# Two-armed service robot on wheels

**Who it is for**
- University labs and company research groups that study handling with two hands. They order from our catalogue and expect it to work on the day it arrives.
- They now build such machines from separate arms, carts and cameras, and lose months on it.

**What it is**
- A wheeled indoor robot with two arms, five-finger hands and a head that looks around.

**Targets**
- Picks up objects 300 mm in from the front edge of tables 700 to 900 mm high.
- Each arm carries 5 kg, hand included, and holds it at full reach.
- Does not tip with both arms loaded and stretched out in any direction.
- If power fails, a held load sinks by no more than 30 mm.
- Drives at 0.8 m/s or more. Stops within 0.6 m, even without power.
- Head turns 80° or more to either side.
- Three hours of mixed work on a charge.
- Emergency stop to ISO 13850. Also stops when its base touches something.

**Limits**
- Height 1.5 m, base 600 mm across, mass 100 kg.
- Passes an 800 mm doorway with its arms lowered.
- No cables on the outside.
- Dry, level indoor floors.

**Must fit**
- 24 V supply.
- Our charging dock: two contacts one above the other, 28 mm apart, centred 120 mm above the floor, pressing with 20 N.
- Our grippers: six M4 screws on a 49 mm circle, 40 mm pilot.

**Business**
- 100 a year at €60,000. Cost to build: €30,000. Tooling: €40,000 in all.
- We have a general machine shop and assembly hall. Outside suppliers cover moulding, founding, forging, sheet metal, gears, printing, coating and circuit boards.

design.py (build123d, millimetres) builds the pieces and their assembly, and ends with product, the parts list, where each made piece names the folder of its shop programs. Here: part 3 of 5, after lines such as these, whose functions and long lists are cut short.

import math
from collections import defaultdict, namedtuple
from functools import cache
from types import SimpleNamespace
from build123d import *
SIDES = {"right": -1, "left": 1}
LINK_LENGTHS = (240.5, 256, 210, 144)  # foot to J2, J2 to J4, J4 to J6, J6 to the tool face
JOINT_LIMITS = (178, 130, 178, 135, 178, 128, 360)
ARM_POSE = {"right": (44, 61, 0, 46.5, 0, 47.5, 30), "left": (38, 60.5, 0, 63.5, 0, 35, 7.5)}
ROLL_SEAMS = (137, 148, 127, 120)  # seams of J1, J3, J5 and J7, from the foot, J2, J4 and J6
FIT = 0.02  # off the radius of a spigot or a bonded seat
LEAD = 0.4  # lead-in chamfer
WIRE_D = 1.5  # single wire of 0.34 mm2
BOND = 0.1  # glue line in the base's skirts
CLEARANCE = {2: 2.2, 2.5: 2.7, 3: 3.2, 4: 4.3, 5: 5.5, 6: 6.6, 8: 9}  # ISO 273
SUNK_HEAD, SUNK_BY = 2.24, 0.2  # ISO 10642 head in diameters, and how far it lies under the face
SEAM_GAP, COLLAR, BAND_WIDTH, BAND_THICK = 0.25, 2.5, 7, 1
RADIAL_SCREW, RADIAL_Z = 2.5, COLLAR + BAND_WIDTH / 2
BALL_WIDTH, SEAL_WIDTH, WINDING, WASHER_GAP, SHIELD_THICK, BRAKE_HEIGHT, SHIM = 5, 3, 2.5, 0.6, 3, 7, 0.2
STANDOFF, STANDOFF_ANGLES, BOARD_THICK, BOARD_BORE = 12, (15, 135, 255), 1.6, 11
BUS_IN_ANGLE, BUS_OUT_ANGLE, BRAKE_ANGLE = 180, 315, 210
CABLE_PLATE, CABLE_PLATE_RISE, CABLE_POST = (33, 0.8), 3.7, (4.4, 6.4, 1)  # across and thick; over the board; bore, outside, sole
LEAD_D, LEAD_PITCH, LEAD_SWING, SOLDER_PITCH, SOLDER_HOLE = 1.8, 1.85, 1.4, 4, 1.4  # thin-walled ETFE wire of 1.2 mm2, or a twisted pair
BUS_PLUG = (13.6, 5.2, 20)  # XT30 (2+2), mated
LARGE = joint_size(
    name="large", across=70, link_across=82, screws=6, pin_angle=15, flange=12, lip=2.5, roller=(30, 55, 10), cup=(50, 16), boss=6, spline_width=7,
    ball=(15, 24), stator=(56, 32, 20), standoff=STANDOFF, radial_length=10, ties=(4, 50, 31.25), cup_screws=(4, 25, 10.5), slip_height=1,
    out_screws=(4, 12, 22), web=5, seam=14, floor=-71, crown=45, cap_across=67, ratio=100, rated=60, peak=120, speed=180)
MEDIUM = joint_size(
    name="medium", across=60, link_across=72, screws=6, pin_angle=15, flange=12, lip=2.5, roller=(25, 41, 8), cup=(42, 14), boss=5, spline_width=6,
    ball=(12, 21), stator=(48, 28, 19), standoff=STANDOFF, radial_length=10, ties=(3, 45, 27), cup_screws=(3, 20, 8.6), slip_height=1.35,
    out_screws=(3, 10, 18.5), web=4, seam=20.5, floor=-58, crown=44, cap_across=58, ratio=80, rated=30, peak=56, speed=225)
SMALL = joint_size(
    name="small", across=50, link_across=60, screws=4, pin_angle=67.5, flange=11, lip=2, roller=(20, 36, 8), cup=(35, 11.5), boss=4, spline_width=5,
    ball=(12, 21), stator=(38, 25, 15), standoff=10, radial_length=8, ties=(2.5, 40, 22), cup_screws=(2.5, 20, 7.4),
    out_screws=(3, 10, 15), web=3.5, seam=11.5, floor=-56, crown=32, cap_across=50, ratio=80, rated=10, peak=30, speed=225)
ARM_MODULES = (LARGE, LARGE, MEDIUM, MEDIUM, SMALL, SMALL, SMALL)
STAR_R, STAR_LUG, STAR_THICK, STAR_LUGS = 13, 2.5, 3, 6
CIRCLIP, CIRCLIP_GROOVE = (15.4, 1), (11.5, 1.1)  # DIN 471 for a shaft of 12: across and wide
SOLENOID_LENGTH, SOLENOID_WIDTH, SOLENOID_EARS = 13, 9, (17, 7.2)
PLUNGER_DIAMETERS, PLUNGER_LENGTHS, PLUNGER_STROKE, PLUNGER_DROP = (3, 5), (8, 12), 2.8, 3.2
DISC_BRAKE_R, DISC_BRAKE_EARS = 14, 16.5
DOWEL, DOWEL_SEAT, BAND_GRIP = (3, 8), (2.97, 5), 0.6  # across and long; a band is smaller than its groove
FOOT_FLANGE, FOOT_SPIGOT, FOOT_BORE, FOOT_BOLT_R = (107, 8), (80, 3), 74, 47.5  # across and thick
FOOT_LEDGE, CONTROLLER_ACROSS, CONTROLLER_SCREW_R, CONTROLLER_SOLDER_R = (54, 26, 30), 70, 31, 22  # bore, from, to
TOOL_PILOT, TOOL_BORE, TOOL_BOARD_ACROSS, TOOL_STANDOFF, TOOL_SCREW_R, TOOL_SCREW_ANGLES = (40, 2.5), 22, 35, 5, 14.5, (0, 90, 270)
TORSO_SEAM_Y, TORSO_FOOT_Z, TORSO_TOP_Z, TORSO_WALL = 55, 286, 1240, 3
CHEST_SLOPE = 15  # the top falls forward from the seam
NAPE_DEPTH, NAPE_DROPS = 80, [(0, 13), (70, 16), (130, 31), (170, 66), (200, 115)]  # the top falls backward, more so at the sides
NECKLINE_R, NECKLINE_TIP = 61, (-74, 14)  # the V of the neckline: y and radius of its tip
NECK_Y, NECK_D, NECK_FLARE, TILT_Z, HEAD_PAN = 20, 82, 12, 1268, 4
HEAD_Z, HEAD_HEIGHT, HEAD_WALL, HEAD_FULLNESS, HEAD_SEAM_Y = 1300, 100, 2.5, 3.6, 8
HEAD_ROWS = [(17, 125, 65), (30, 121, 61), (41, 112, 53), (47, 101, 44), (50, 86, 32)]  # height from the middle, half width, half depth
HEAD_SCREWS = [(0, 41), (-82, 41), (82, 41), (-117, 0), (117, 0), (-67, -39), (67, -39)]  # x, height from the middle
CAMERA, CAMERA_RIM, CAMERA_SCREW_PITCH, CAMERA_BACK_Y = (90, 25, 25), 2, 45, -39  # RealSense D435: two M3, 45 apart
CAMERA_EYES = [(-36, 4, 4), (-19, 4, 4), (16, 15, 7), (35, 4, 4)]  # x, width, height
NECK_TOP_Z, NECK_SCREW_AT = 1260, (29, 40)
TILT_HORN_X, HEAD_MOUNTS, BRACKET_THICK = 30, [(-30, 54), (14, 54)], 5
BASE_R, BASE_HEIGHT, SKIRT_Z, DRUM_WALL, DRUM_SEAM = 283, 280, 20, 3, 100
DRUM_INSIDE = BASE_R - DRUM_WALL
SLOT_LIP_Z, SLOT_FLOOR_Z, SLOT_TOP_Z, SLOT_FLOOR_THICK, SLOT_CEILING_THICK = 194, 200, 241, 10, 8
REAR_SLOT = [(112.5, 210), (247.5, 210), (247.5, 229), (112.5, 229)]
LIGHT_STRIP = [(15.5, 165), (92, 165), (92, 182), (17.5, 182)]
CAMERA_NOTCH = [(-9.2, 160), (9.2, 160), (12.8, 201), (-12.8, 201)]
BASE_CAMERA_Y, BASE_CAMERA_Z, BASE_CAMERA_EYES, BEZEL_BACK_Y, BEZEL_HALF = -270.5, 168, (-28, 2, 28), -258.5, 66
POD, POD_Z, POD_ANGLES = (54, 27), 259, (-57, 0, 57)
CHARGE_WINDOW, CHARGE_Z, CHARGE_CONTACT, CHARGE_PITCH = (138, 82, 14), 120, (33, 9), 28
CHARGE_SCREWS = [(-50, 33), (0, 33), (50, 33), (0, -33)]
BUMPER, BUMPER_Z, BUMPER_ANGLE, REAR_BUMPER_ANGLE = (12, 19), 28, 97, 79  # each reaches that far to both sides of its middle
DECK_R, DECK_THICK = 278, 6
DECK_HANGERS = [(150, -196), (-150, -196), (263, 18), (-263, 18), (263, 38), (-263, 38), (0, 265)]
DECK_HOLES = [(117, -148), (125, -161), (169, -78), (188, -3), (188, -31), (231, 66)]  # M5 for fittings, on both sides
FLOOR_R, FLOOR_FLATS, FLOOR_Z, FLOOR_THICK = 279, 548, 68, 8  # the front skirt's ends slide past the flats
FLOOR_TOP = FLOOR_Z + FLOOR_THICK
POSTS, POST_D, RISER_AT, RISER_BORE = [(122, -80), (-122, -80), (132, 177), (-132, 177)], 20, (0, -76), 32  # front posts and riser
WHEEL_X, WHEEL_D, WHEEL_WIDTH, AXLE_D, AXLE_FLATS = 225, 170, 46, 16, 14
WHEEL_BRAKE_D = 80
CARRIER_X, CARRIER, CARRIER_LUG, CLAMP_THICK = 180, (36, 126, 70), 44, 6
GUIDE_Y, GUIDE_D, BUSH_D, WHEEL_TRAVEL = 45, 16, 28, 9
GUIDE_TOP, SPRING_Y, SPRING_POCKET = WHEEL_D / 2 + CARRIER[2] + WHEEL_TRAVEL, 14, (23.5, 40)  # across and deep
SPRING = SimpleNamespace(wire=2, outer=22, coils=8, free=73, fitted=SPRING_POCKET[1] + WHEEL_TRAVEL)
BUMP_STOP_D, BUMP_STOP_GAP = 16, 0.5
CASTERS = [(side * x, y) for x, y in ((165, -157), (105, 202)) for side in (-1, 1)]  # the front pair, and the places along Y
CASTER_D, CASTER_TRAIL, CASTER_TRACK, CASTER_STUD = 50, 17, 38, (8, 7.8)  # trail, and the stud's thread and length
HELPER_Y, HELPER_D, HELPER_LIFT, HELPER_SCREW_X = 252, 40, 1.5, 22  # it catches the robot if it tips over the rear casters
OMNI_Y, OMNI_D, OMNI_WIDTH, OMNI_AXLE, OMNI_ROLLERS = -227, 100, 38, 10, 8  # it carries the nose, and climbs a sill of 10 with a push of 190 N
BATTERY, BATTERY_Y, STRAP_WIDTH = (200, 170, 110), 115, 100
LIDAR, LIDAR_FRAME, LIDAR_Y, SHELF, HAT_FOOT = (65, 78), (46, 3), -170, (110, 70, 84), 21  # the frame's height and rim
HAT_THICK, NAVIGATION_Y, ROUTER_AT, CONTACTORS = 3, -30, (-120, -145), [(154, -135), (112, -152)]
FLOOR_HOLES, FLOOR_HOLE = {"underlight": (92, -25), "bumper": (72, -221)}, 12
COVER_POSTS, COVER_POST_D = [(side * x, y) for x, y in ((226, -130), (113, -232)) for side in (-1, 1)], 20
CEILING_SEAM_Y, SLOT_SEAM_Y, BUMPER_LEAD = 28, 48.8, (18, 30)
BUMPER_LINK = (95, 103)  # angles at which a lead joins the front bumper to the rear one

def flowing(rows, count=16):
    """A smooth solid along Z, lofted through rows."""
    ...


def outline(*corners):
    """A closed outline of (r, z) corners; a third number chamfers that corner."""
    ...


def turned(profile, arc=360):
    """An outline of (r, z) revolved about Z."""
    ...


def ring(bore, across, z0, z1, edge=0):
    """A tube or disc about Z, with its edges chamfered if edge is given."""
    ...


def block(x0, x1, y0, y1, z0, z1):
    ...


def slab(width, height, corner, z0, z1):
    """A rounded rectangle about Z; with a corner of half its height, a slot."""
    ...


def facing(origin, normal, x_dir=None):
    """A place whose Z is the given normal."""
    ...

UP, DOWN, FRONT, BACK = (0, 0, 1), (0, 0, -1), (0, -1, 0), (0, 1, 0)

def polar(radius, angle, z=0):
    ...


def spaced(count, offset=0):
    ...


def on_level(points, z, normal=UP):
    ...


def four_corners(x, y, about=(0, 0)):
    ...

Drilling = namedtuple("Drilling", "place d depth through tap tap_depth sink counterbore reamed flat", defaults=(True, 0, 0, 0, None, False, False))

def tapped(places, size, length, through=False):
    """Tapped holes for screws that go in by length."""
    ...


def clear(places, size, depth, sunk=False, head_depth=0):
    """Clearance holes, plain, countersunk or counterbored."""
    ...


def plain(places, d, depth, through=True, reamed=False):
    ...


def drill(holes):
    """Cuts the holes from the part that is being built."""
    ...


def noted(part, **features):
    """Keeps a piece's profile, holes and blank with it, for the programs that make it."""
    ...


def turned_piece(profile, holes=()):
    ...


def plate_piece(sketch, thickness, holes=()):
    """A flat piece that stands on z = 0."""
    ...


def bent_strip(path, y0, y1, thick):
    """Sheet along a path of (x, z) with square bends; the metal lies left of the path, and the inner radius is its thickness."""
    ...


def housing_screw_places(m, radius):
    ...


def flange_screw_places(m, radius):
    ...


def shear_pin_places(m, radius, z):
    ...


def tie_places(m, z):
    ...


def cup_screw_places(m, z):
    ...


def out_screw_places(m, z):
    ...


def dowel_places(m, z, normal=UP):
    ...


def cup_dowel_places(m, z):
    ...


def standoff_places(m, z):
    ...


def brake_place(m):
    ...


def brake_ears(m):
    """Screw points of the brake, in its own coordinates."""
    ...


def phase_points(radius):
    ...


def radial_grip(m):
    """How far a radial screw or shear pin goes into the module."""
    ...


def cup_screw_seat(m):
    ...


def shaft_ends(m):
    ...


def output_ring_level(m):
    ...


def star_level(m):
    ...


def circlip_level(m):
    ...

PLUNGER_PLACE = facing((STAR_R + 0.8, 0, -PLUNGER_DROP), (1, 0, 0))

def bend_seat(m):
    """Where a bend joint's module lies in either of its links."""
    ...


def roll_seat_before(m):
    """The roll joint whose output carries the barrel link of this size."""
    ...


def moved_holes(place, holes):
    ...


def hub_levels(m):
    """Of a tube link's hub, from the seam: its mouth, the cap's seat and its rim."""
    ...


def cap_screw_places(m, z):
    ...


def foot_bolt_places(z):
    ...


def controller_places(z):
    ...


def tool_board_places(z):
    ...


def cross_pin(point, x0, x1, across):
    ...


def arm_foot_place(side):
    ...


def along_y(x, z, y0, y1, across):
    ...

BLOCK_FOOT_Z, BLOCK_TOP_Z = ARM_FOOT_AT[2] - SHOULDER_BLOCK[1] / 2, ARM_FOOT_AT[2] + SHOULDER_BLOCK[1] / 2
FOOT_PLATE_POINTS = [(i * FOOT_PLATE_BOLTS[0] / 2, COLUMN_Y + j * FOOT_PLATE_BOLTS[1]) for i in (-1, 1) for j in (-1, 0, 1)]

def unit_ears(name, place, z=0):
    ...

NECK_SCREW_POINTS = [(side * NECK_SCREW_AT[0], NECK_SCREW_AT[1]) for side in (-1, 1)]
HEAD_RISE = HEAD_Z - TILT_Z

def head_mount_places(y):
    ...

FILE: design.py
def make_neck_cover():
    """The black neck, blended into a collar that lies under the torso's neckline."""
    ridge = TORSO_TOP_Z - TORSO_WALL - 1.5
    front, back = NECKLINE_TIP[0] - 5, NECK_Y + NECKLINE_R + 5
    top = [(front, ridge - (TORSO_SEAM_Y - front) * math.tan(math.radians(CHEST_SLOPE))), (TORSO_SEAM_Y, ridge), (back, ridge - (back - TORSO_SEAM_Y) * NAPE_DROPS[1][1] / NAPE_DEPTH)]
    with BuildPart() as cover:
        with BuildSketch(Plane.YZ) as section:
            Polygon(*[(y, z - 2) for y, z in top], *reversed(top), align=None)
            fillet(section.vertices().group_by(Axis.X)[1], 2 * NECK_FLARE)
        extrude(amount=NECKLINE_R + 10, both=True)
        with BuildSketch(Plane.XY.offset(BLOCK_TOP_Z - 20)):
            with Locations((0, NECK_Y)):
                Circle(NECKLINE_R + 4)
            Polygon((-16, front + 1), (16, front + 1), (55, NECK_Y - 32), (-55, NECK_Y - 32), align=None)
        extrude(amount=60, mode=Mode.INTERSECT)
        add(Pos(0, NECK_Y) * ring(0, NECK_D, BLOCK_TOP_Z, NECK_TOP_Z))
        neck = max(cover.faces().filter_by(GeomType.CYLINDER), key=lambda face: face.bounding_box().max.Z)
        fillet([edge for edge in neck.edges() if edge.bounding_box().max.Z < NECK_TOP_Z - 1], NECK_FLARE)
        add(Pos(0, NECK_Y) * ring(0, NECK_D - 4, BLOCK_TOP_Z, NECK_TOP_Z), mode=Mode.SUBTRACT)
        add([Pos(x, y) * ring(0, 11, BLOCK_TOP_Z, BLOCK_TOP_Z + 3) for x, y in NECK_SCREW_POINTS])
        drill(plain(on_level(NECK_SCREW_POINTS, BLOCK_TOP_Z + 3), 3.4, 3))
    return cover.part


@cache
def head_body(inset=0):
    rows = [(HEAD_RISE + way * z * (1 - inset / (HEAD_HEIGHT / 2)), x - inset, inset - y, y - inset, HEAD_FULLNESS, HEAD_FULLNESS)
            for way in (-1, 1) for z, x, y in HEAD_ROWS[::way]]
    return flowing(rows, 21)


def head_half(way, bosses):
    """Half the head with its bosses and its share of the neck's opening."""
    with BuildPart() as room:
        add(head_body(HEAD_WALL))
        add(bosses, mode=Mode.SUBTRACT)
    with BuildPart() as half:
        add(head_body())
        add(block(-150, 150, HEAD_SEAM_Y, way * 100, -50, 150), mode=Mode.INTERSECT)
        add(room.part, mode=Mode.SUBTRACT)
        add(Pos(0, -3.5) * Rot(0, 0, 90) * slab(NECK_D + 21, NECK_D + 8, NECK_D / 2 + 4, -30, 5), mode=Mode.SUBTRACT)
    return half.part


def head_screw_places(y):
    return [facing((x, y, HEAD_RISE + z), BACK) for x, z in HEAD_SCREWS]


CAMERA_PLACE = facing((0, CAMERA_BACK_Y, HEAD_RISE), FRONT)


def make_head_front():
    bosses = [along_y(x, HEAD_RISE + z, -80, 80, 9) for x, z in HEAD_SCREWS] + [along_y(x, z, -80, CAMERA_BACK_Y, 8) for x, z in HEAD_MOUNTS]
    with BuildPart() as shell:
        add(head_half(-1, bosses))
        add(CAMERA_PLACE * slab(CAMERA[0] + 2, CAMERA[1] + 2, CAMERA[1] / 2 + 1, 0, 40), mode=Mode.SUBTRACT)
        drill(plain(head_screw_places(HEAD_SEAM_Y), 1.7, 8, through=False) + plain(head_mount_places(CAMERA_BACK_Y), 2.3, 10, through=False))
    return shell.part


def make_head_rear():
    with BuildPart() as shell:
        add(head_half(1, [along_y(x, HEAD_RISE + z, -80, 80, 9) for x, z in HEAD_SCREWS]))
        drill([Drilling(place, 2.6, 80, counterbore=(5.4, 77)) for place in head_screw_places(HEAD_SEAM_Y + 80)])
    return shell.part


@cache
def make_head_camera():
    width, height, depth = CAMERA
    holes = tapped(on_level([(-CAMERA_SCREW_PITCH / 2, 0), (CAMERA_SCREW_PITCH / 2, 0)], 0, DOWN), 3, 3)
    with BuildPart() as camera:
        add(slab(width, height, height / 2, 0, depth))
        chamfer(camera.edges().group_by(Axis.Z)[-1], 0.6)
        add(slab(width - 2 * CAMERA_RIM, height - 2 * CAMERA_RIM, height / 2 - CAMERA_RIM, depth - 0.4, depth), mode=Mode.SUBTRACT)
        add([Pos(x, 0) * slab(wide, high, high / 2, depth - 1, depth) for x, wide, high in CAMERA_EYES], mode=Mode.SUBTRACT)
        drill(holes)
    return noted(camera.part, holes=holes)


# ================================================================ base covers
def drum(inside, outside, z0, z1, start, end):
    """Part of a tube round the base's axis, between two angles."""
    return Rot(0, 0, start - 90) * turned([(inside, z0), (outside, z0), (outside, z1), (inside, z1)], end - start)


def on_drum(angle, z, radius=BASE_R):
    """A place on the base's side: Z points out and Y up."""
    return facing(polar(radius, angle - 90, z), polar(1, angle - 90), polar(1, angle))


def drum_opening(points):
    """A cutter with radial sides through corners of (angle, z)."""
    middle = (min(a for a, _ in points) + max(a for a, _ in points)) / 2
    sections = [on_drum(middle, 0, r) * Wire.make_polygon([(r * math.tan(math.radians(a - middle)), z) for a, z in points]) for r in (80, BASE_R + 10)]
    return Solid.make_loft(sections, ruled=True)


def drum_window(angle, z, width, height, corner):
    """A cutter with radial sides for a rounded window; its width is measured round the base."""
    sections = []
    for r in (BASE_R - 30, BASE_R + 5):
        face = slab(2 * r * math.tan(width / 2 / BASE_R), height, corner, 0, 1).faces().sort_by(Axis.Z)[0]
        sections.append(on_drum(angle, z, r) * face.outer_wire())
    return Solid.make_loft(sections, ruled=True)


def drum_panel(z0, z1, start, end, openings=(), windows=()):
    with BuildPart() as panel:
        add(drum(DRUM_INSIDE, BASE_R, z0, z1, start, end))
        add([drum_opening(points) for points in openings] + [drum_window(*window) for window in windows], mode=Mode.SUBTRACT)
    return noted(panel.part, corners=[(start, z0), (end, z0), (end, z1), (start, z1)], openings=openings, windows=windows)


def light_strip_corners(side, gap=0):
    turn = math.degrees(gap / BASE_R)
    return [(SIDES[side] * (a + i * turn), z + j * gap) for (a, z), (i, j) in zip(LIGHT_STRIP, ((2, 1), (-1, 1), (-1, -1), (1, -1)))]


def make_front_skirt():
    leads = [(angle, BUMPER_LEAD[1], 8, 5, 2.5) for angle in (BUMPER_LEAD[0], BUMPER_LINK[0])]
    return drum_panel(SKIRT_Z, SLOT_LIP_Z, -DRUM_SEAM, DRUM_SEAM, [CAMERA_NOTCH, *(light_strip_corners(side) for side in SIDES)], leads)


def make_rear_skirt():
    windows = [(180, CHARGE_Z, *CHARGE_WINDOW), (BUMPER_LINK[1], BUMPER_LEAD[1], 8, 5, 2.5)]
    return drum_panel(SKIRT_Z, BASE_HEIGHT, DRUM_SEAM + 0.05, 360 - DRUM_SEAM - 0.05, [REAR_SLOT], windows)


def make_deck_rim():
    return drum_panel(SLOT_TOP_Z, BASE_HEIGHT, -DRUM_SEAM, DRUM_SEAM, windows=[(angle, POD_Z, POD[0] - 3, POD[1] - 3, POD[1] / 2 - 1.5) for angle in POD_ANGLES])


def make_light_diffuser(side):
    corners = light_strip_corners(side, BOND)
    with BuildPart() as diffuser:
        add(drum(DRUM_INSIDE, BASE_R, SKIRT_Z, SLOT_LIP_Z, -DRUM_SEAM, DRUM_SEAM))
        add(drum_opening(corners), mode=Mode.INTERSECT)
    return noted(diffuser.part, corners=corners, openings=(), windows=())


def make_light_strip():
    """Flexible LED channel behind a diffuser, about the front."""
    half = (LIGHT_STRIP[2][0] - LIGHT_STRIP[3][0]) / 2
    with BuildPart() as strip:
        add(drum(DRUM_INSIDE - 4, DRUM_INSIDE - BOND, LIGHT_STRIP[0][1] - 4, LIGHT_STRIP[2][1] + 4, -half, half))
        add(drum(DRUM_INSIDE - 2, BASE_R, LIGHT_STRIP[0][1] + 3, LIGHT_STRIP[2][1] - 3, 1 - half, half - 1), mode=Mode.SUBTRACT)
    return strip.part


def make_underlight():
    return ring(230, 250, -4, 0)


def make_bumper(half):
    """A safety edge, drawn about the front."""
    thick, height = BUMPER
    with BuildPart() as bumper:
        with BuildSketch(Plane.XZ.rotated((0, 0, -90 - half))) as section:
            with Locations((BASE_R + thick / 2, BUMPER_Z)):
                Rectangle(thick, height)
            fillet(section.vertices().group_by(Axis.X)[-1], 8)
        revolve(axis=Axis.Z, revolution_arc=2 * half)
        add([drum(BASE_R + 3, BASE_R + 20, 0, 50, way * (half - 6) - 0.1, way * (half - 6) + 0.1) for way in (-1, 1)], mode=Mode.SUBTRACT)
    return bumper.part


def make_sonar_pod():
    """Drawn at the front of the rim."""
    place = on_drum(0, POD_Z)
    with BuildPart() as pod:
        add(place * slab(*POD, POD[1] / 2, -3, 1.5))
        add(drum(BASE_R - 20, BASE_R + BOND, SLOT_TOP_Z, BASE_HEIGHT, -20, 20), mode=Mode.SUBTRACT)
        add(place * slab(POD[0] - 5, POD[1] - 9, POD[1] / 2 - 4.5, -16, 0.5))
        drill(plain([place * Pos(x, 0, 1.5) for x in (1, 6, 11)], 2, 1))
    return pod.part


def make_front_slot_floor():
    """Carries the front skirt. Its bay and the lidar's slot are open to the rear, so that the cover slides off forward."""
    rim, bevel, (post_x, post_y), corner = DRUM_INSIDE - BOND, SLOT_FLOOR_Z - SLOT_LIP_Z, POSTS[0], POST_D / 2 + 1
    with BuildSketch() as plate:
        Circle(rim)
        with Locations((0, SLOT_SEAM_Y - 0.5 - BASE_R)):
            Rectangle(2 * BASE_R, 2 * BASE_R, mode=Mode.INTERSECT)
        RectangleRounded(2 * (post_x + corner), 2 * (corner - post_y), corner, mode=Mode.SUBTRACT)
        RectangleRounded(LIDAR[0] + 3, LIDAR[0] + 3 - 2 * LIDAR_Y, 5, mode=Mode.SUBTRACT)
        with Locations((0, BEZEL_BACK_Y - 20)):
            RectangleRounded(2 * BEZEL_HALF + 0.6, 40.6, 4.5, mode=Mode.SUBTRACT)
    with BuildPart() as floor:
        extrude(plate.sketch, amount=SLOT_FLOOR_THICK)
        add(turned([(rim + 1, SLOT_FLOOR_THICK - bevel - 1), (rim + 1, SLOT_FLOOR_THICK + 1), (rim - bevel - 1, SLOT_FLOOR_THICK + 1)]), mode=Mode.SUBTRACT)
    return noted(floor.part, flat=plate.face(), thickness=SLOT_FLOOR_THICK, rim=rim, bevel=bevel)


def make_rear_slot_floor():
    """Cemented into the rear skirt, it slides off with it and bares the battery, its plugs and its guard's screws. Its tongue fills the front half's bay."""
    post_x, post_y = POSTS[0]
    with BuildSketch() as plate:
        Circle(DRUM_INSIDE - BOND)
        with Locations((0, SLOT_SEAM_Y + 0.5 + BASE_R)):
            Rectangle(2 * BASE_R, 2 * BASE_R, mode=Mode.INTERSECT)
        Rectangle(2 * post_x - POST_D - 2, POST_D - 2 * post_y)
        for (x, y), width in [(RISER_AT, RISER_BORE), *((post, POST_D + 2) for post in POSTS[2:])]:
            SlotCenterPoint((x, y - BASE_R), (x, y), width, mode=Mode.SUBTRACT)
    return plate_piece(plate.sketch, SLOT_CEILING_THICK)

def make_slot_ceiling(way):
    """The front (-1) half carries the deck's rim; the rear (1) half carries the rear skirt, and is slotted to slide off the posts."""
    with BuildSketch() as plate:
        Circle(DRUM_INSIDE - BOND)
        with Locations(POSTS):
            Circle(POST_D / 2 + 1, mode=Mode.SUBTRACT)
        with Locations(RISER_AT):
            Circle(RISER_BORE / 2, mode=Mode.SUBTRACT)
        with Locations((0, CEILING_SEAM_Y + way * (BASE_R + 0.5))):
            Rectangle(2 * (BASE_R if way < 0 else DRUM_INSIDE - 5), 2 * BASE_R, mode=Mode.INTERSECT)
        if way > 0:
            with Locations([(x, y / 2) for x, y in POSTS[2:]]):
                Rectangle(POST_D + 2, POSTS[2][1], mode=Mode.SUBTRACT)
    return plate_piece(plate.sketch, SLOT_CEILING_THICK, tapped(on_level(hanger_points(way), SLOT_CEILING_THICK), 4, SLOT_CEILING_THICK, through=True))


def hanger_points(way):
    return [(x, y) for x, y in DECK_HANGERS if way * (y - CEILING_SEAM_Y) > 0]


BASE_CAMERA_PLACE = facing((0, BEZEL_BACK_Y, BASE_CAMERA_Z), BACK)
BASE_CAMERA_EARS = [(-45, 0), (45, 0)]


def make_camera_bezel():
    """The recess under the lidar slot, behind the front skirt's notch."""
    rim, bevel = DRUM_INSIDE - BOND, SLOT_FLOOR_Z - SLOT_LIP_Z
    with BuildPart() as recess:
        with BuildSketch(Plane.YZ):
            Polygon((-BASE_R, 150), (BASE_CAMERA_Y, 150), (BASE_CAMERA_Y, BASE_CAMERA_Z + 10), (BEZEL_BACK_Y - 3, SLOT_FLOOR_Z + 1), (-BASE_R, SLOT_FLOOR_Z + 1), align=None)
        extrude(amount=BEZEL_HALF, both=True)
        add(drum_opening(CAMERA_NOTCH), mode=Mode.INTERSECT)
    with BuildPart() as bezel:
        add(Pos(0, BEZEL_BACK_Y - 20) * slab(2 * BEZEL_HALF, 40, 4.2, BASE_CAMERA_Z - 16, SLOT_FLOOR_Z))
        add(turned(outline((0, 100), (rim, 100), (rim, SLOT_FLOOR_Z, bevel), (0, SLOT_FLOOR_Z))), mode=Mode.INTERSECT)
        add(recess.part, mode=Mode.SUBTRACT)
        add(BASE_CAMERA_PLACE * slab(77, 19, 2, -9.5, 0), mode=Mode.SUBTRACT)
        add([along_y(x, BASE_CAMERA_Z, -BASE_R, BEZEL_BACK_Y, 13) for x in BASE_CAMERA_EYES], mode=Mode.SUBTRACT)
        drill(moved_holes(BASE_CAMERA_PLACE, plain(on_level(BASE_CAMERA_EARS, 0), 2.3, 8.5, through=False)))
    return bezel.part


def make_base_camera():
    with BuildPart() as camera:
        add([slab(76, 18, 2, -9, 10), slab(98, 10, 3, 0, 2)])
        add([Pos(x, 0) * ring(0, 12.4, -11.5, -9) for x in BASE_CAMERA_EYES])
        drill(clear(on_level(BASE_CAMERA_EARS, 2), 3, 2))
    return camera.part


CHARGE_PLACE = on_drum(180, CHARGE_Z)
CONTACT_SEAT = -6


def charge_screw_places():
    return [on_drum(180 + math.degrees(x / BASE_R), CHARGE_Z + z, BASE_R - 1.5) for x, z in CHARGE_SCREWS]


def make_charging_frame():
    """Bonded behind the rear skirt's window; it shows as the groove round the plate."""
    width, height, corner = CHARGE_WINDOW
    with BuildPart() as frame:
        add(drum(DRUM_INSIDE - 7, DRUM_INSIDE - BOND, FLOOR_TOP + 1, SLOT_LIP_Z, 150, 210))
        add(drum_window(180, CHARGE_Z, width + 14, height + 14, corner), mode=Mode.INTERSECT)
        add(drum_window(180, CHARGE_Z, width - 28, height - 26, 5), mode=Mode.SUBTRACT)
        drill(plain(charge_screw_places(), 1.7, 12))
    return frame.part


def make_charging_plate():
    width, height, corner = CHARGE_WINDOW
    with BuildPart() as plate:
        add(drum(DRUM_INSIDE - BOND, BASE_R, FLOOR_TOP, SLOT_LIP_Z, 150, 210))
        add(drum_window(180, CHARGE_Z, width - 8, height - 8, corner - 4), mode=Mode.INTERSECT)
        add(CHARGE_PLACE * slab(44, 48, 3, CONTACT_SEAT, -2))
        add([CHARGE_PLACE * Pos(0, way * CHARGE_PITCH / 2) * slab(CHARGE_CONTACT[0] + 0.5, CHARGE_CONTACT[1] + 0.5, CHARGE_CONTACT[1] / 2 + 0.25, -10, 5) for way in (-1, 1)], mode=Mode.SUBTRACT)
        drill([Drilling(place * Pos(0, 0, 2), 2.6, 5, counterbore=(4.8, 2)) for place in charge_screw_places()] + clear([CHARGE_PLACE], 3, 7, sunk=True))
    return plate.part


@cache
def make_charging_contacts():
    holes = tapped([Pos(0, 0, CONTACT_SEAT)], 3, 6, through=True)
    with BuildPart() as contacts:
        add(slab(40, 44, 3, CONTACT_SEAT - 6, CONTACT_SEAT))
        add([Pos(0, way * CHARGE_PITCH / 2) * slab(*CHARGE_CONTACT, CHARGE_CONTACT[1] / 2, CONTACT_SEAT, 5) for way in (-1, 1)])
        chamfer(contacts.edges().group_by(Axis.Z)[-1], 2)
        drill(holes)
    return noted(contacts.part, holes=holes)


# ================================================================ chassis
FLOOR_UNITS = [("Wheel driver", Pos(0, -108, FLOOR_TOP)), ("Navigation computer", Pos(0, NAVIGATION_Y, FLOOR_TOP)),
               ("Router", Pos(*ROUTER_AT, FLOOR_TOP) * Rot(0, 0, 90)), *(("Contactor", Pos(x, y, FLOOR_TOP) * Rot(0, 0, 90)) for x, y in CONTACTORS)]
STRAP_POINTS = four_corners(BATTERY[0] / 2 + HAT_FOOT - 8, STRAP_WIDTH / 2 - 15)
SHELF_POINTS = four_corners(SHELF[0] / 2 + HAT_FOOT - 8, SHELF[1] / 2 - 12)
LIDAR_POINTS = four_corners(LIDAR[0] / 2 + 5, 22)
CLAMP_POINTS = four_corners(9, 15.5)
GUIDE_POINTS, SPRING_POINTS = ([(0, -y), (0, y)] for y in (GUIDE_Y, SPRING_Y))
HELPER_POINTS, OMNI_POINTS = [(-HELPER_SCREW_X, 0), (HELPER_SCREW_X, 0)], four_corners(OMNI_WIDTH / 2 + 12, 17)


def make_floor_plate():
    with BuildSketch() as plate:
        Circle(FLOOR_R)
        Rectangle(FLOOR_FLATS, 2 * BASE_R, mode=Mode.INTERSECT)
        with GridLocations(2 * WHEEL_X, 0, 2, 1):
            RectangleRounded(WHEEL_WIDTH + 8, WHEEL_D + 8, 8, mode=Mode.SUBTRACT)
        with GridLocations(2 * CARRIER_X + 10, 0, 2, 1):
            RectangleRounded(CARRIER[0] + 16, CARRIER_LUG + 6, 4, mode=Mode.SUBTRACT)
        with Locations((0, OMNI_Y - 10)):
            RectangleRounded(OMNI_WIDTH + 6, OMNI_D + 22, 5, mode=Mode.SUBTRACT)
    thick = FLOOR_THICK
    ears = [Pos(0, 0, -FLOOR_Z) * ear for name, place in FLOOR_UNITS for ear in unit_ears(name, place)]
    mounts = ((STRAP_POINTS, BATTERY_Y), (SHELF_POINTS, LIDAR_Y), (HELPER_POINTS, HELPER_Y), (OMNI_POINTS, OMNI_Y))
    brackets = [(x, y + middle) for points, middle in mounts for x, y in points]
    holes = (clear(on_level(POSTS + COVER_POSTS + four_corners(CARRIER_X, GUIDE_Y), thick), 6, thick)
             + tapped(on_level(CASTERS, thick), CASTER_STUD[0], thick, through=True)
             + tapped(on_level(brackets, thick), 5, thick, through=True) + tapped(ears, 3, thick, through=True) + plain(on_level(FLOOR_HOLES.values(), thick), FLOOR_HOLE, thick))
    return plate_piece(plate.sketch, thick, holes)


def make_deck():
    with BuildSketch() as plate:
        Circle(DECK_R)
        with Locations(RISER_AT):
            Circle(RISER_BORE / 2, mode=Mode.SUBTRACT)
    thick = DECK_THICK
    holes = (clear(on_level(POSTS, thick), 6, thick, sunk=True) + clear(on_level(DECK_HANGERS, thick), 4, thick, sunk=True)
             + tapped(on_level(FOOT_PLATE_POINTS, thick), 6, thick, through=True)
             + tapped(on_level([(side * x, y) for x, y in DECK_HOLES for side in (-1, 1)], thick), 5, thick, through=True))
    return plate_piece(plate.sketch, thick, holes)


def end_threads(length, grip):
    return tapped([facing((0, 0, 0), DOWN), Pos(0, 0, length)], 6, grip)


def tapped_post(across, top, ends):
    length = top - FLOOR_TOP
    return turned_piece([(0, length), (across / 2, length), (across / 2, 0), (0, 0)], end_threads(length, 12)[:ends])


def make_deck_post():
    return tapped_post(POST_D, BASE_HEIGHT - DECK_THICK, 2)


def make_cover_post():
    """Cemented under the slot floor, and screwed from under the floor plate."""
    return tapped_post(COVER_POST_D, SLOT_FLOOR_Z - SLOT_FLOOR_THICK, 1)


@cache
def make_guide_shaft():
    return tapped_post(GUIDE_D - FIT / 2, GUIDE_TOP, 2)


def make_guide_bridge():
    """Backs the springs, and is the carrier's upper stop."""
    with BuildSketch() as bridge:
        RectangleRounded(26, 2 * GUIDE_Y + 26, 6)
        with Locations(GUIDE_POINTS):
            Circle(CLEARANCE[6] / 2, mode=Mode.SUBTRACT)
    return plate_piece(bridge.sketch, CLAMP_THICK)


def make_wheel_spring():
    return ring(SPRING.outer - 2 * SPRING.wire, SPRING.outer, 0, SPRING.fitted)


def make_bump_stop():
    """Stands inside a wheel spring, just clear of the bridge."""
    return ring(0, BUMP_STOP_D, 0, SPRING.fitted - BUMP_STOP_GAP, LEAD)


CARRIER_SOLE, AXLE_CHANNEL = 0.5 - AXLE_FLATS / 2, AXLE_D + 0.1


def make_wheel_carrier():
    """Its origin is on the axle, whose flats are clamped in the channel."""
    width, length, height = CARRIER
    holes = tapped(on_level(CLAMP_POINTS, CARRIER_SOLE, DOWN), 5, 9.5)
    with BuildPart() as carrier:
        add(block(-width / 2, width / 2, -length / 2, length / 2, 0, height))
        add(block(-width / 2, width / 2, -CARRIER_LUG / 2, CARRIER_LUG / 2, CARRIER_SOLE, 0))
        add(block(-width, width, -AXLE_CHANNEL / 2, AXLE_CHANNEL / 2, -AXLE_D, AXLE_FLATS / 2), mode=Mode.SUBTRACT)
        add([Pos(point) * ring(0, SPRING_POCKET[0], height - SPRING_POCKET[1], height) for point in SPRING_POINTS], mode=Mode.SUBTRACT)
        drill(holes + [Drilling(place, BUSH_D, height, sink=BUSH_D + 2 * LEAD) for place in on_level(GUIDE_POINTS, height)])
    return noted(carrier.part, holes=holes)


def make_axle_clamp():
    with BuildSketch() as clamp:
        RectangleRounded(CARRIER[0], CARRIER_LUG, 3)
    return plate_piece(clamp.sketch, CLAMP_THICK, clear(on_level(CLAMP_POINTS, CLAMP_THICK), 5, CLAMP_THICK))


def make_guide_bearing():
    return ring(GUIDE_D + FIT, BUSH_D - FIT, 0, CARRIER[2], LEAD)


def make_hub_stator():
    """Axle, brake and wound core; Z points out through the wheel, from the middle of the carrier."""
    middle, start = WHEEL_X - CARRIER_X, -CARRIER[0] / 2
    with BuildPart() as stator:
        add([ring(0, AXLE_D, start, middle), ring(0, WHEEL_BRAKE_D, 1.5 - start, middle), ring(0, 104, middle - 15, middle + 15)])
        add([block(-AXLE_D, AXLE_D, way * AXLE_FLATS / 2, way * AXLE_D, start, -start) for way in (-1, 1)], mode=Mode.SUBTRACT)
    return stator.part


def make_hub_wheel():
    middle = WHEEL_X - CARRIER_X
    with BuildPart() as wheel:
        add(ring(0, WHEEL_D, middle - WHEEL_WIDTH / 2, middle + WHEEL_WIDTH / 2, 7))
        add([ring(0, 105, middle - 15.1, middle + 15.1), ring(0, WHEEL_BRAKE_D + 0.1, 0, middle)], mode=Mode.SUBTRACT)
    return wheel.part


def make_caster_stem():
    """Its origin is on the floor, under the swivel."""
    with BuildPart() as stem:
        add([ring(0, CASTER_STUD[0], FLOOR_Z, FLOOR_Z + CASTER_STUD[1]), ring(0, 11, FLOOR_Z - 30, FLOOR_Z), ring(0, 14, FLOOR_Z - 33, FLOOR_Z - 30)])
        with BuildSketch(Plane.XY.offset(FLOOR_Z)):
            RegularPolygon(11, 6)
        extrude(amount=-5)
    return stem.part


def make_caster_body():
    axle = (CASTER_TRAIL, CASTER_D / 2)
    with BuildPart() as body:
        add([ring(0, 25, 18, FLOOR_Z - 5.05), cross_pin(axle, -13, 13, CASTER_D - 8)])
        add([ring(0, 11.1, FLOOR_Z - 30, FLOOR_Z), ring(0, 14.2, FLOOR_Z - 33.1, FLOOR_Z - 29.9), cross_pin(axle, -14, 14, 8.1)], mode=Mode.SUBTRACT)
    return body.part


def make_caster_wheels():
    with BuildPart() as wheels:
        add([ring(0, CASTER_D, way * CASTER_TRACK / 2 - 5.8, way * CASTER_TRACK / 2 + 5.8, 1.5) for way in (-1, 1)])
        add(ring(0, 8, -CASTER_TRACK / 2, CASTER_TRACK / 2))
    return wheels.part


def make_helper_fork():
    """Its origin is on the wheel's axle."""
    top = FLOOR_Z - HELPER_D / 2 - HELPER_LIFT
    with BuildPart() as fork:
        add(slab(2 * HELPER_SCREW_X + 14, 28, 4, top - 3, top))
        add([block(way * 6.2, way * 8.5, -10, 10, -6, top) for way in (-1, 1)])
        add(cross_pin((0, 0), -8, 8, 6))
        drill(clear(on_level(HELPER_POINTS, top), 5, 3))
    return fork.part


def make_helper_wheel():
    return ring(6.1, HELPER_D, -6, 6, 1)


def make_omni_axle():
    """With its two feet; its origin is the wheel's middle."""
    top, (x, y) = FLOOR_Z - OMNI_D / 2, OMNI_POINTS[-1]
    with BuildPart() as axle:
        for way in (-1, 1):
            add([Pos(way * x, 0) * slab(16, 2 * y + 14, 3, top - 3, top), block(way * (x - 7), way * (x + 7), -10, 10, -10, top)])
            add(cross_pin((0, 0), way * (OMNI_WIDTH / 2 + 0.2), way * x, OMNI_AXLE + 4))
        add(cross_pin((0, 0), -x, x, OMNI_AXLE))
        drill(clear(on_level(OMNI_POINTS, top), 5, 3))
    return axle.part


def make_omni_wheel():
    """Two staggered rows of rollers, which let it run sideways; they are drawn in one with the hub"""
    with BuildPart() as wheel:
        for row, (z0, z1) in enumerate(((-OMNI_WIDTH / 2, -1), (1, OMNI_WIDTH / 2))):
            add(ring(OMNI_D / 3, OMNI_D, z0, z1, 4))
            add([Rot(0, 0, angle) * block(OMNI_D / 2 - 16, OMNI_D, -3, 3, z0, z1) for angle in spaced(OMNI_ROLLERS, 0.25 + row / 2)], mode=Mode.SUBTRACT)
        add(ring(OMNI_AXLE + 0.1, OMNI_D / 2, -OMNI_WIDTH / 2, OMNI_WIDTH / 2))
    return wheel.part


def hat_bracket(span, height, width, feet, holes=()):
    """A bent hat that stands on z = 0; span and height are its outside."""
    x, top = span / 2 - HAT_THICK, height - HAT_THICK
    path = [(-span / 2 - HAT_FOOT, 0), (-x, 0), (-x, top), (x, top), (x, 0), (span / 2 + HAT_FOOT, 0)]
    with BuildPart() as hat:
        add(bent_strip(path, -width / 2, width / 2, HAT_THICK))
        drill(clear(on_level(feet, HAT_THICK), 5, HAT_THICK) + list(holes))
    return noted(hat.part, path=path, thickness=HAT_THICK, holes=holes)


def make_battery_guard():
    return hat_bracket(BATTERY[0], BATTERY[2], STRAP_WIDTH, STRAP_POINTS)


def make_lidar_shelf():
    return hat_bracket(SHELF[0], SHELF[2], SHELF[1], SHELF_POINTS, tapped(on_level(LIDAR_POINTS, SHELF[2]), 3, HAT_THICK, through=True))


def make_battery():
    """Its case has a waist for the guard; with the rear cover off, both slide out between the rear posts."""
    length, width, height = BATTERY
    waist = length / 2 - HAT_THICK - 0.2
    with BuildPart() as battery:
        add(block(-waist, waist, -width / 2, width / 2, 0, height - HAT_THICK))
        chamfer(battery.edges().filter_by(Axis.Y).group_by(Axis.Z)[-1], 3)
        add([block(-length / 2, length / 2, way * (STRAP_WIDTH / 2 + 0.2), way * width / 2, 0, height) for way in (-1, 1)])
    return battery.part


def make_lidar():
    """Its round window stands in a square frame."""
    side, height = LIDAR
    with BuildPart() as lidar:
        add([slab(side, side, 4, 0, LIDAR_FRAME[0]), slab(side + 20, 54, 4, 0, 3)])
        add(slab(side - 2 * LIDAR_FRAME[1], side - 2 * LIDAR_FRAME[1], 1, LIDAR_FRAME[0] - 3, height), mode=Mode.SUBTRACT)
        add([ring(0, side - 16, 0, height - 22), ring(0, side - 12, height - 26, height, 2)])
        drill(clear(on_level(LIDAR_POINTS, 3), 3, 3))
    return lidar.part


# ================================================================ layout: where each copy goes, on which body, and in which order
PLACES, BODIES, STEPS = defaultdict(list), defaultdict(list, frame=[]), [[]]
JOINS, JOINTS, STOPS, LOOPS, COUPLES, DRIVES, SPRINGS, BENDS, TOOLS, WHEELS, CABLES = ([] for _ in range(11))
SCREW_NAMES = {"ISO4762": "Cap screw M", "ISO10642": "Countersunk screw M", "ISO7380": "Button screw M", "TAPPING": "Tapping screw "}


def point_of(place, *local):
    return list((place * Pos(*local)).position)


def way_of(place, local=UP):
    return [round(v, 9) for v in (place * Pos(local)).position - place.position]


def copy_of(piece, place, body="frame"):
    PLACES[piece].append(place)
    BODIES[body].append(f"{piece}-{len(PLACES[piece])}")
    return BODIES[body][-1]


def put(names, way, travel):
    STEPS[-1].append({"put": list(names), "from": list(way), "travel": travel} if STEPS[-1] else {"put": list(names)})
    return names


def fit(piece, place, way=UP, travel=100, body="frame", **joins):
    """Places one copy in a step of its own; each further word is a join to the copy that it names."""
    name = put([copy_of(piece, place, body)], way, travel)[0]
    JOINS.extend([name, other, kind] for kind, other in joins.items())
    return name


def fit_all(piece, places, travel=30, body="frame"):
    """Places copies that each come along their own Z; those that come the same way share a step."""
    by_way = defaultdict(list)
    for place in places:
        by_way[tuple(round(v, 6) for v in way_of(place))].append(copy_of(piece, place, body))
    return [name for way, names in by_way.items() for name in put(names, way, travel)]


def screw(standard, d, length, places, body="frame", on=Location()):
    sunk = Pos(0, 0, -SUNK_BY if standard == "ISO10642" else 0)
    fit_all(f"{SCREW_NAMES[standard]}{d:g}x{length:g}", [on * place * sunk for place in places], length + 5, body)


def begin_group():
    STEPS.append([])


def end_group(name, way, travel):
    steps = STEPS.pop()
    STEPS[-1].append({"group": name, "steps": steps})
    put([f"@{name}"], way, travel)


def stretch_band(piece, place, body):
    STEPS[-1].append({"put": [copy_of(piece, place, body)], "in_place": "opened"})  # a closed band that is stretched over the link


def hinge(name, on, moves, place, axis=UP, **more):
    JOINTS.append({"name": name, "type": "hinge", "on": on, "moves": moves, "at": list(place.position), "axis": way_of(place, axis), **more})


def drive(joint, by, rated, peak, speed, brake=False):
    DRIVES.append({"joint": joint, "by": list(by), "rated": rated, "peak": peak, "speed": speed, "brake": brake})


def cable(d, *corners, finish="black rubber"):
    """A cable through corners, rounded to three diameters or more; a corner is a point on the frame, or (body, point)."""
    corners = [(c[0], Vector(c[1])) if isinstance(c[0], str) else ("frame", Vector(c)) for c in corners]
    runs = [b[1] - a[1] for a, b in zip(corners, corners[1:])]
    room = [run.length * (0.9 if k in (0, len(runs) - 1) else 0.48) for k, run in enumerate(runs)]
    through = [(*corners[0], runs[0])]
    for k, (body, corner) in enumerate(corners[1:-1]):
        setback = min(max(3.3 * d * math.tan(math.radians(runs[k].get_angle(runs[k + 1])) / 2), 2 * d), room[k], room[k + 1])
        through += [(body, corner - runs[k].normalized() * setback, runs[k]), (body, corner + runs[k + 1].normalized() * setback, runs[k + 1])]
    through.append((*corners[-1], runs[-1]))
    CABLES.append({"d": d, "finish": finish, "through": [[body, list(point), list(run.normalized())] for body, point, run in through]})


def lead_pair(*corners, lamp=False):
    """A red and a black wire side by side, to a part with two terminals; a blue one beside them is the return of a switch's lamp."""
    points = [Vector(corner) for corner in corners]
    ways = [(b - a).normalized() for a, b in zip(points, points[1:])]
    sides = [Plane((0, 0, 0), z_dir=ways[0]).x_dir * 0.55 * WIRE_D]
    for before, after in zip(ways, ways[1:]):
        sides.append(sides[-1] - (before + after) * (sides[-1].dot(after) / (1 + before.dot(after))))
    shifts = [sides[0], *((a + b) / 2 for a, b in zip(sides, sides[1:])), sides[-1]]
    for way, finish in [(1, "red plastic"), (-1, "black plastic")] + [(3, "blue plastic")] * lamp:
        cable(WIRE_D, *[tuple(point + shift * way) for point, shift in zip(points, shifts)], finish=finish)


def lay_module(m, joint, fixed, output, on, moves):
    """Builds a joint module round its motor housing and slides it into its link."""
    rotor, axis, out, back = f"{joint} rotor", JOINTS[-1]["axis"], way_of(fixed), way_of(fixed, DOWN)

    def common(piece, way, body=on, z=0, **joins):
        return fit(piece, (output if body == moves else fixed) * Pos(0, 0, z), way, 80, body, **joins)

    def part(piece, *where, **joins):
        return common(f"{piece} {m.name}", *where, **joins)

    def unit(way, z, *parts):
        return put([copy_of(piece, (output if body == moves else fixed) * Pos(0, 0, z), body) for piece, body in parts], way, 60)

    def ball_bearing(top):
        return unit(back, top - BALL_WIDTH, (f"Rotor bearing {m.ball[0]} outer ring", on), (f"Rotor bearing {m.ball[0]} inner ring", rotor))

    begin_group()
    housing = part("Motor housing", out)
    front = ball_bearing(m.front_ball)
    stator = part("Stator", back, glue=housing)
    shaft = part("Rotor shaft", back, rotor, press=front[1])
    magnets = part("Rotor", back, rotor, glue=shaft)
    JOINS.extend([[front[0], housing, "glue"], [ball_bearing(m.rear_ball)[1], shaft, "press"]])
    fit(f"Wave washer {m.ball[1]}", fixed * Pos(0, 0, m.rear_ball - BALL_WIDTH - WASHER_GAP), back, 30, on)
    part("End shield", back)
    common(f"Shaft seal {m.ball[0]}", out, z=m.nose - SEAL_WIDTH, press=housing)
    cam = part("Wave generator", out, rotor, press=shaft)
    _, cup = unit(out, 0, (f"Circular spline {m.name}", on), (f"Flexspline {m.name}", moves))
    part("Clamp ring", out)
    part("Bearing shim", out)
    unit(out, 0, (f"Output bearing outer ring {m.name}", on), (f"Output bearing inner ring {m.name}", moves))
    part("Bearing housing", out)
    screw("ISO4762", *m.ties[:2], tie_places(m, m.shield_end), on, fixed)
    begin_group()
    flange = part("Output flange", out, moves)
    seats = cup_dowel_places(m, m.roller_end + 0.2 + DOWEL_SEAT[1])
    JOINS.extend([dowel, flange, "press"] for dowel in fit_all("Dowel", [output * seat for seat in seats], body=moves))
    tube = part("Wire tube", back, moves, press=flange)
    common(f"Cable bush {m.flange}", out, moves, glue=flange)
    end_group(f"{joint} flange", out, 100)
    screw("ISO4762", *m.cup_screws[:2], cup_screw_places(m, cup_screw_seat(m)), moves, output)
    common("Tube seal", back, rotor, shaft_ends(m)[1], press=shaft)
    if m is SMALL:
        disc = put([copy_of("Spring brake body", fixed * brake_place(m), on), copy_of("Spring brake disc", fixed * brake_place(m), rotor)], back, 30)[1]
        JOINS.append([disc, shaft, "glue"])
    else:
        if m is MEDIUM:
            part("Brake sleeve", back, rotor, press=shaft)
        clutch, star_place = f"{joint} brake star", fixed * Pos(0, 0, star_level(m)) * Rot(0, 0, BRAKE_ANGLE)
        star = fit("Brake star", star_place, back, 30, clutch)
        spring = common("Brake spring" if m is LARGE else "Brake spring medium", back, rotor, star_level(m) - m.slip_height)
        hinge(clutch, rotor, clutch, star_place * Pos(0, 0, STAR_THICK / 2), holds_by=[spring, star])
        common("Brake collar", back, rotor, circlip_level(m) + CIRCLIP[1], press=shaft)
        common("Circlip", back, rotor, circlip_level(m), snap=shaft)
        pin, pin_place = f"{joint} brake pin", fixed * brake_place(m) * PLUNGER_PLACE
        solenoid = put([copy_of("Brake solenoid", fixed * brake_place(m), on), copy_of("Brake plunger", pin_place, pin)], back, 30)
        JOINTS.append({"name": pin, "type": "slide", "on": on, "moves": pin, "at": point_of(pin_place, 0, 0, 4), "axis": way_of(pin_place, DOWN),
                       "range": [0, PLUNGER_STROKE], "holds_by": solenoid})  # the coil holds it back against the unit's own spring
        STOPS.extend({"joint": pin, "at": end, "between": solenoid} for end in (0, PLUNGER_STROKE))
    screw("ISO4762", 2, 5, on_level(brake_ears(m), -1, DOWN), on, fixed * brake_place(m))
    common("Rotor encoder ring", back, rotor, shaft_ends(m)[1], glue=shaft)
    fit_all(f"Board standoff {m.standoff}", [fixed * place for place in standoff_places(m, m.shield_end)], body=on)
    fit(f"Driver board {m.name}", fixed * facing((0, 0, m.board_top), DOWN), back, 30, on)
    common("Output encoder ring", back, moves, output_ring_level(m), glue=tube)
    fit(f"Cable plate {m.name}", fixed * facing((0, 0, m.board_back), DOWN), back, 30, on)
    screw("ISO4762", 2, 6, standoff_places(m, m.board_back - CABLE_POST[2]), on, fixed)
    end_group(f"{joint} module", out, 100)

    hinge(rotor, on, rotor, fixed, way_of(fixed.inverse(), axis))
    COUPLES.append({"follows": rotor, "drive": joint, "ratio": -m.ratio, "between": [cam, cup], "unit": True})
    drive(joint, (stator, magnets), m.rated, m.peak, m.speed, brake=True)
    for start, end in zip(phase_points(m.lead_r), phase_points(m.solder_r)):
        corners = ((*start, m.stator_end), (*start, m.shield_end - 3), (*end, m.board_top))
        cable(LEAD_D, *[(on, point_of(fixed, corner)) for corner in corners], finish="yellow plastic")
    coil = (DISC_BRAKE_R, m.brake_end + 3) if m is SMALL else (SOLENOID_EARS[0] + 4, m.brake_end)
    for turn in (-2, 2):
        cable(1, *[(on, point_of(fixed, polar(radius, BRAKE_ANGLE + turn, z))) for radius, z in (coil, (m.standoff_r, m.board_top))], finish="blue plastic")


def arm_frames(side):
    pose, sign = ARM_POSE[side], SIDES[side]
    frames = [arm_foot_place(side)]
    frames.append(frames[0] * Pos(0, 0, LINK_LENGTHS[0]) * Rot(0, 0, pose[0] if sign < 0 else 180 - pose[0]))
    for bend, roll, length in zip(pose[1::2], pose[2::2], LINK_LENGTHS[1:]):
        frames.append(frames[-1] * Rot(0, -sign * bend, 0))
        frames.append(frames[-1] * Pos(0, 0, length) * Rot(0, 0, -sign * roll))
    return frames


LINK_NAMES = ("Shoulder link", "Upper arm link", "Elbow link", "Forearm link", "Wrist link", "Hand link")
BUS_WIRES = {-1: "red plastic", 0: "white plastic", 1: "black plastic"}  # 24 V, CAN pair, ground


def arm_body(side, k):
    return "frame" if k == 0 else f"{side} {(*LINK_NAMES, 'hand')[k - 1].lower()}"


def module_places(side, k):
    """The fixed and the output place of the module of joint k + 1."""
    frames, m = arm_frames(side), ARM_MODULES[k]
    if k % 2:
        return frames[k] * bend_seat(m), frames[k + 1] * bend_seat(m)
    return frames[k] * Pos(0, 0, ROLL_SEAMS[k // 2]), frames[k + 1] * Pos(0, 0, ROLL_SEAMS[k // 2] - LINK_LENGTHS[k // 2])


def lay_bus(*corners):
    """Power wires and CAN pair side by side, through corners of (body, place[, pitch]); they lie along each place's Y."""
    for lane, finish in BUS_WIRES.items():
        cable(LEAD_D, *[(body, point_of(place, 0, lane * (pitch[0] if pitch else LEAD_PITCH), 0)) for body, place, *pitch in corners], finish=finish)


def lay_bus_plug(body, before, start, end, after):
    """Two leads, and the plug that joins them between two places."""
    run = (end.position - start.position).normalized()
    plug = facing((start.position + end.position) / 2, tuple(run), way_of(start, BACK))
    ends = [(body, Pos(plug.position + run * way * BUS_PLUG[2] / 2 - start.position) * start) for way in (-1, 1)]
    lay_bus(*before, (body, start), ends[0])
    lay_bus(ends[1], (body, end), *after)
    STEPS[-1].append({"put": [copy_of("Bus plug", plug, body)], "in_place": "threaded"})


def lead_in(side, k):
    """Where the lead from the joint before is soldered into the board of joint k + 1."""
    m, seat = ARM_MODULES[k], module_places(side, k)[0]
    return seat * Rot(0, 0, BUS_IN_ANGLE) * Pos(m.solder_r, 0, m.board_back)


def lay_harness(side, k):
    """The lead of joint k + 1: from its board over the cable plate, through the wire tube and into the next link, where it is plugged and its slack lies."""
    m, (fixed, output), link, on, moves = ARM_MODULES[k], module_places(side, k), arm_frames(side)[k + 1], arm_body(side, k), arm_body(side, k + 1)
    board, level = fixed * Rot(0, 0, BUS_OUT_ANGLE) * Pos(0, 0, m.board_back), -CABLE_PLATE_RISE - LEAD_D / 2
    out = [(on, board * Pos(m.solder_r, 0), SOLDER_PITCH), (on, board * Pos(max(m.solder_r - 8, CABLE_PLATE[0] / 2 + 3), 0, level)),
           (on, board * Pos(-LEAD_SWING, 0, level)), (on, board * Pos(-LEAD_SWING, 0, 7))]

    def twisted(place):
        """The wires twist in the tube until they lie along this place's Y."""
        x, y, _ = way_of(board.inverse() * place, BACK)
        return [*out, (on, board * Pos(0, 0, -m.board_back / 2) * Rot(0, 0, math.degrees(math.atan2(-x, y)) / 2)), (moves, place)]

    if k == 6:
        socket = output * Pos(0, 0, m.flange + m.web + TOOL_STANDOFF - LEAD_D)
        return lay_bus(*twisted(output), (moves, socket), (moves, socket * Pos(-7, 0)))
    inner, pads = ARM_MODULES[k + 1], lead_in(side, k + 1)
    in_link = lambda y, z: link * Pos(0, y, z) * Rot(0, 0, -90 if k % 2 else 90)
    if k % 2:
        level, back = m.seam + m.flange + 3, ROLL_SEAMS[(k + 1) // 2] + inner.board_back
        before = [*twisted(in_link(m.seam, 0)), (moves, in_link(level, 0))]
        start, end = in_link(level - 3, m.radius + 16), in_link(3, back - 9)
        after = [(moves, pads * Pos(8 - inner.solder_r, 5, -8)), (moves, pads * Pos(-3, 0, -8))]
    else:
        roll = roll_seat_before(inner).position.Z
        before = twisted(in_link(0, roll))
        start, end = in_link(0, roll + m.flange + 8), in_link(inner.seam + inner.board_back + 8, -inner.radius - 12)
        after = [(moves, pads * Pos(4.5, 0, -2.6), SOLDER_PITCH)]
    lay_bus_plug(moves, before, start, end, [*after, (moves, pads, SOLDER_PITCH)])


def lay_seat(m, screws, place, body, holder):
    """Shear pins and radial screws between a module and a link, and the band over them."""
    groove, holder = m.skin - BAND_THICK, BODIES[body][max(k for k, copy in enumerate(BODIES[body]) if copy.startswith(holder))]
    z = screws(m, groove)[0].position.Z
    pins = fit_all(f"Shear pin {m.radial_length}", [place * seat for seat in shear_pin_places(m, m.radius - radial_grip(m), z)], 15, body)
    JOINS.extend([pin, holder, "press"] for pin in pins)
    screw("ISO10642", RADIAL_SCREW, m.radial_length, screws(m, groove), body, place)
    stretch_band(f"Seam band {m.name}", place * Pos(0, 0, z), body)


def lay_joint(side, k):
    """Joint k + 1 of an arm: its module, then the link on its output."""
    m, name, (fixed, output), link = ARM_MODULES[k], f"{side} J{k + 1}", module_places(side, k), arm_frames(side)[k + 1]
    on, moves, angle, out = arm_body(side, k), arm_body(side, k + 1), ARM_POSE[side][k], way_of(output)
    hinge(name, on, moves, fixed, (0, 0, -SIDES[side]), range=[-JOINT_LIMITS[k] - angle, JOINT_LIMITS[k] - angle])
    lay_module(m, name, fixed, output, on, moves)
    lay_seat(m, housing_screw_places, fixed, on, "Bearing housing")
    if k in (0, 2, 4):
        fit(LINK_NAMES[k], link, out, 30, moves)
        lay_seat(m, flange_screw_places, output, moves, "Output flange")
        return lay_harness(side, k)
    flange, web = next(copy for copy in BODIES[moves] if copy.startswith("Output flange")), m.flange + m.web
    fit("Dowel", output * dowel_places(m, m.flange - DOWEL_SEAT[1])[0], out, 20, moves, press=flange)
    carried = fit("Tool flange", output, out, 30, moves) if k == 6 else fit(LINK_NAMES[k], link, out, 12, moves)
    screw("ISO4762", *m.out_screws[:2], out_screw_places(m, web), moves, output)
    lay_harness(side, k)
    if k == 6:
        fit_all(f"Board standoff {TOOL_STANDOFF}", [output * place for place in tool_board_places(web)], body=moves)
        fit("Tool board", output * Pos(0, 0, web + TOOL_STANDOFF), out, 20, moves)
        screw("ISO4762", 2, 4, tool_board_places(web + TOOL_STANDOFF + BOARD_THICK), moves, output)
        TOOLS.append({"on": carried, "at": list(link.position), "payload_kg": 5})
    else:
        fit(f"Joint cap {m.name}", output * Pos(0, 0, hub_levels(m)[1]), out, 20, moves)
        screw("ISO10642", 2, 5, cap_screw_places(m, m.crown - m.seam), moves, output)

def lay_arm_foot(side):
    foot, level = arm_foot_place(side), FOOT_LEDGE[1] - STANDOFF
    begin_group()
    fit("Arm foot", foot)
    fit_all(f"Board standoff {STANDOFF}", [foot * place for place in controller_places(FOOT_LEDGE[1])], 40)
    fit("Arm controller board", foot * facing((0, 0, level), DOWN), way_of(foot, DOWN), 40)
    screw("ISO4762", 2, 5, controller_places(level - BOARD_THICK), on=foot)
    end_group(f"{side} arm foot", way_of(foot), 40)
    screw("ISO4762", 5, 16, foot_bolt_places(FOOT_FLANGE[1]), on=foot)
    lead = foot * Rot(0, 0, BUS_IN_ANGLE) * Pos(CONTROLLER_SOLDER_R, 0, level)
    lay_bus_plug("frame", [("frame", lead, SOLDER_PITCH)], lead * Pos(-1, 0, 10), lead * Pos(1, 0, 40), [("frame", lead_in(side, 0), SOLDER_PITCH)])
    lay_joint(side, 0)


HANDS_APART = {"right J4": -45, "left J4": -25}
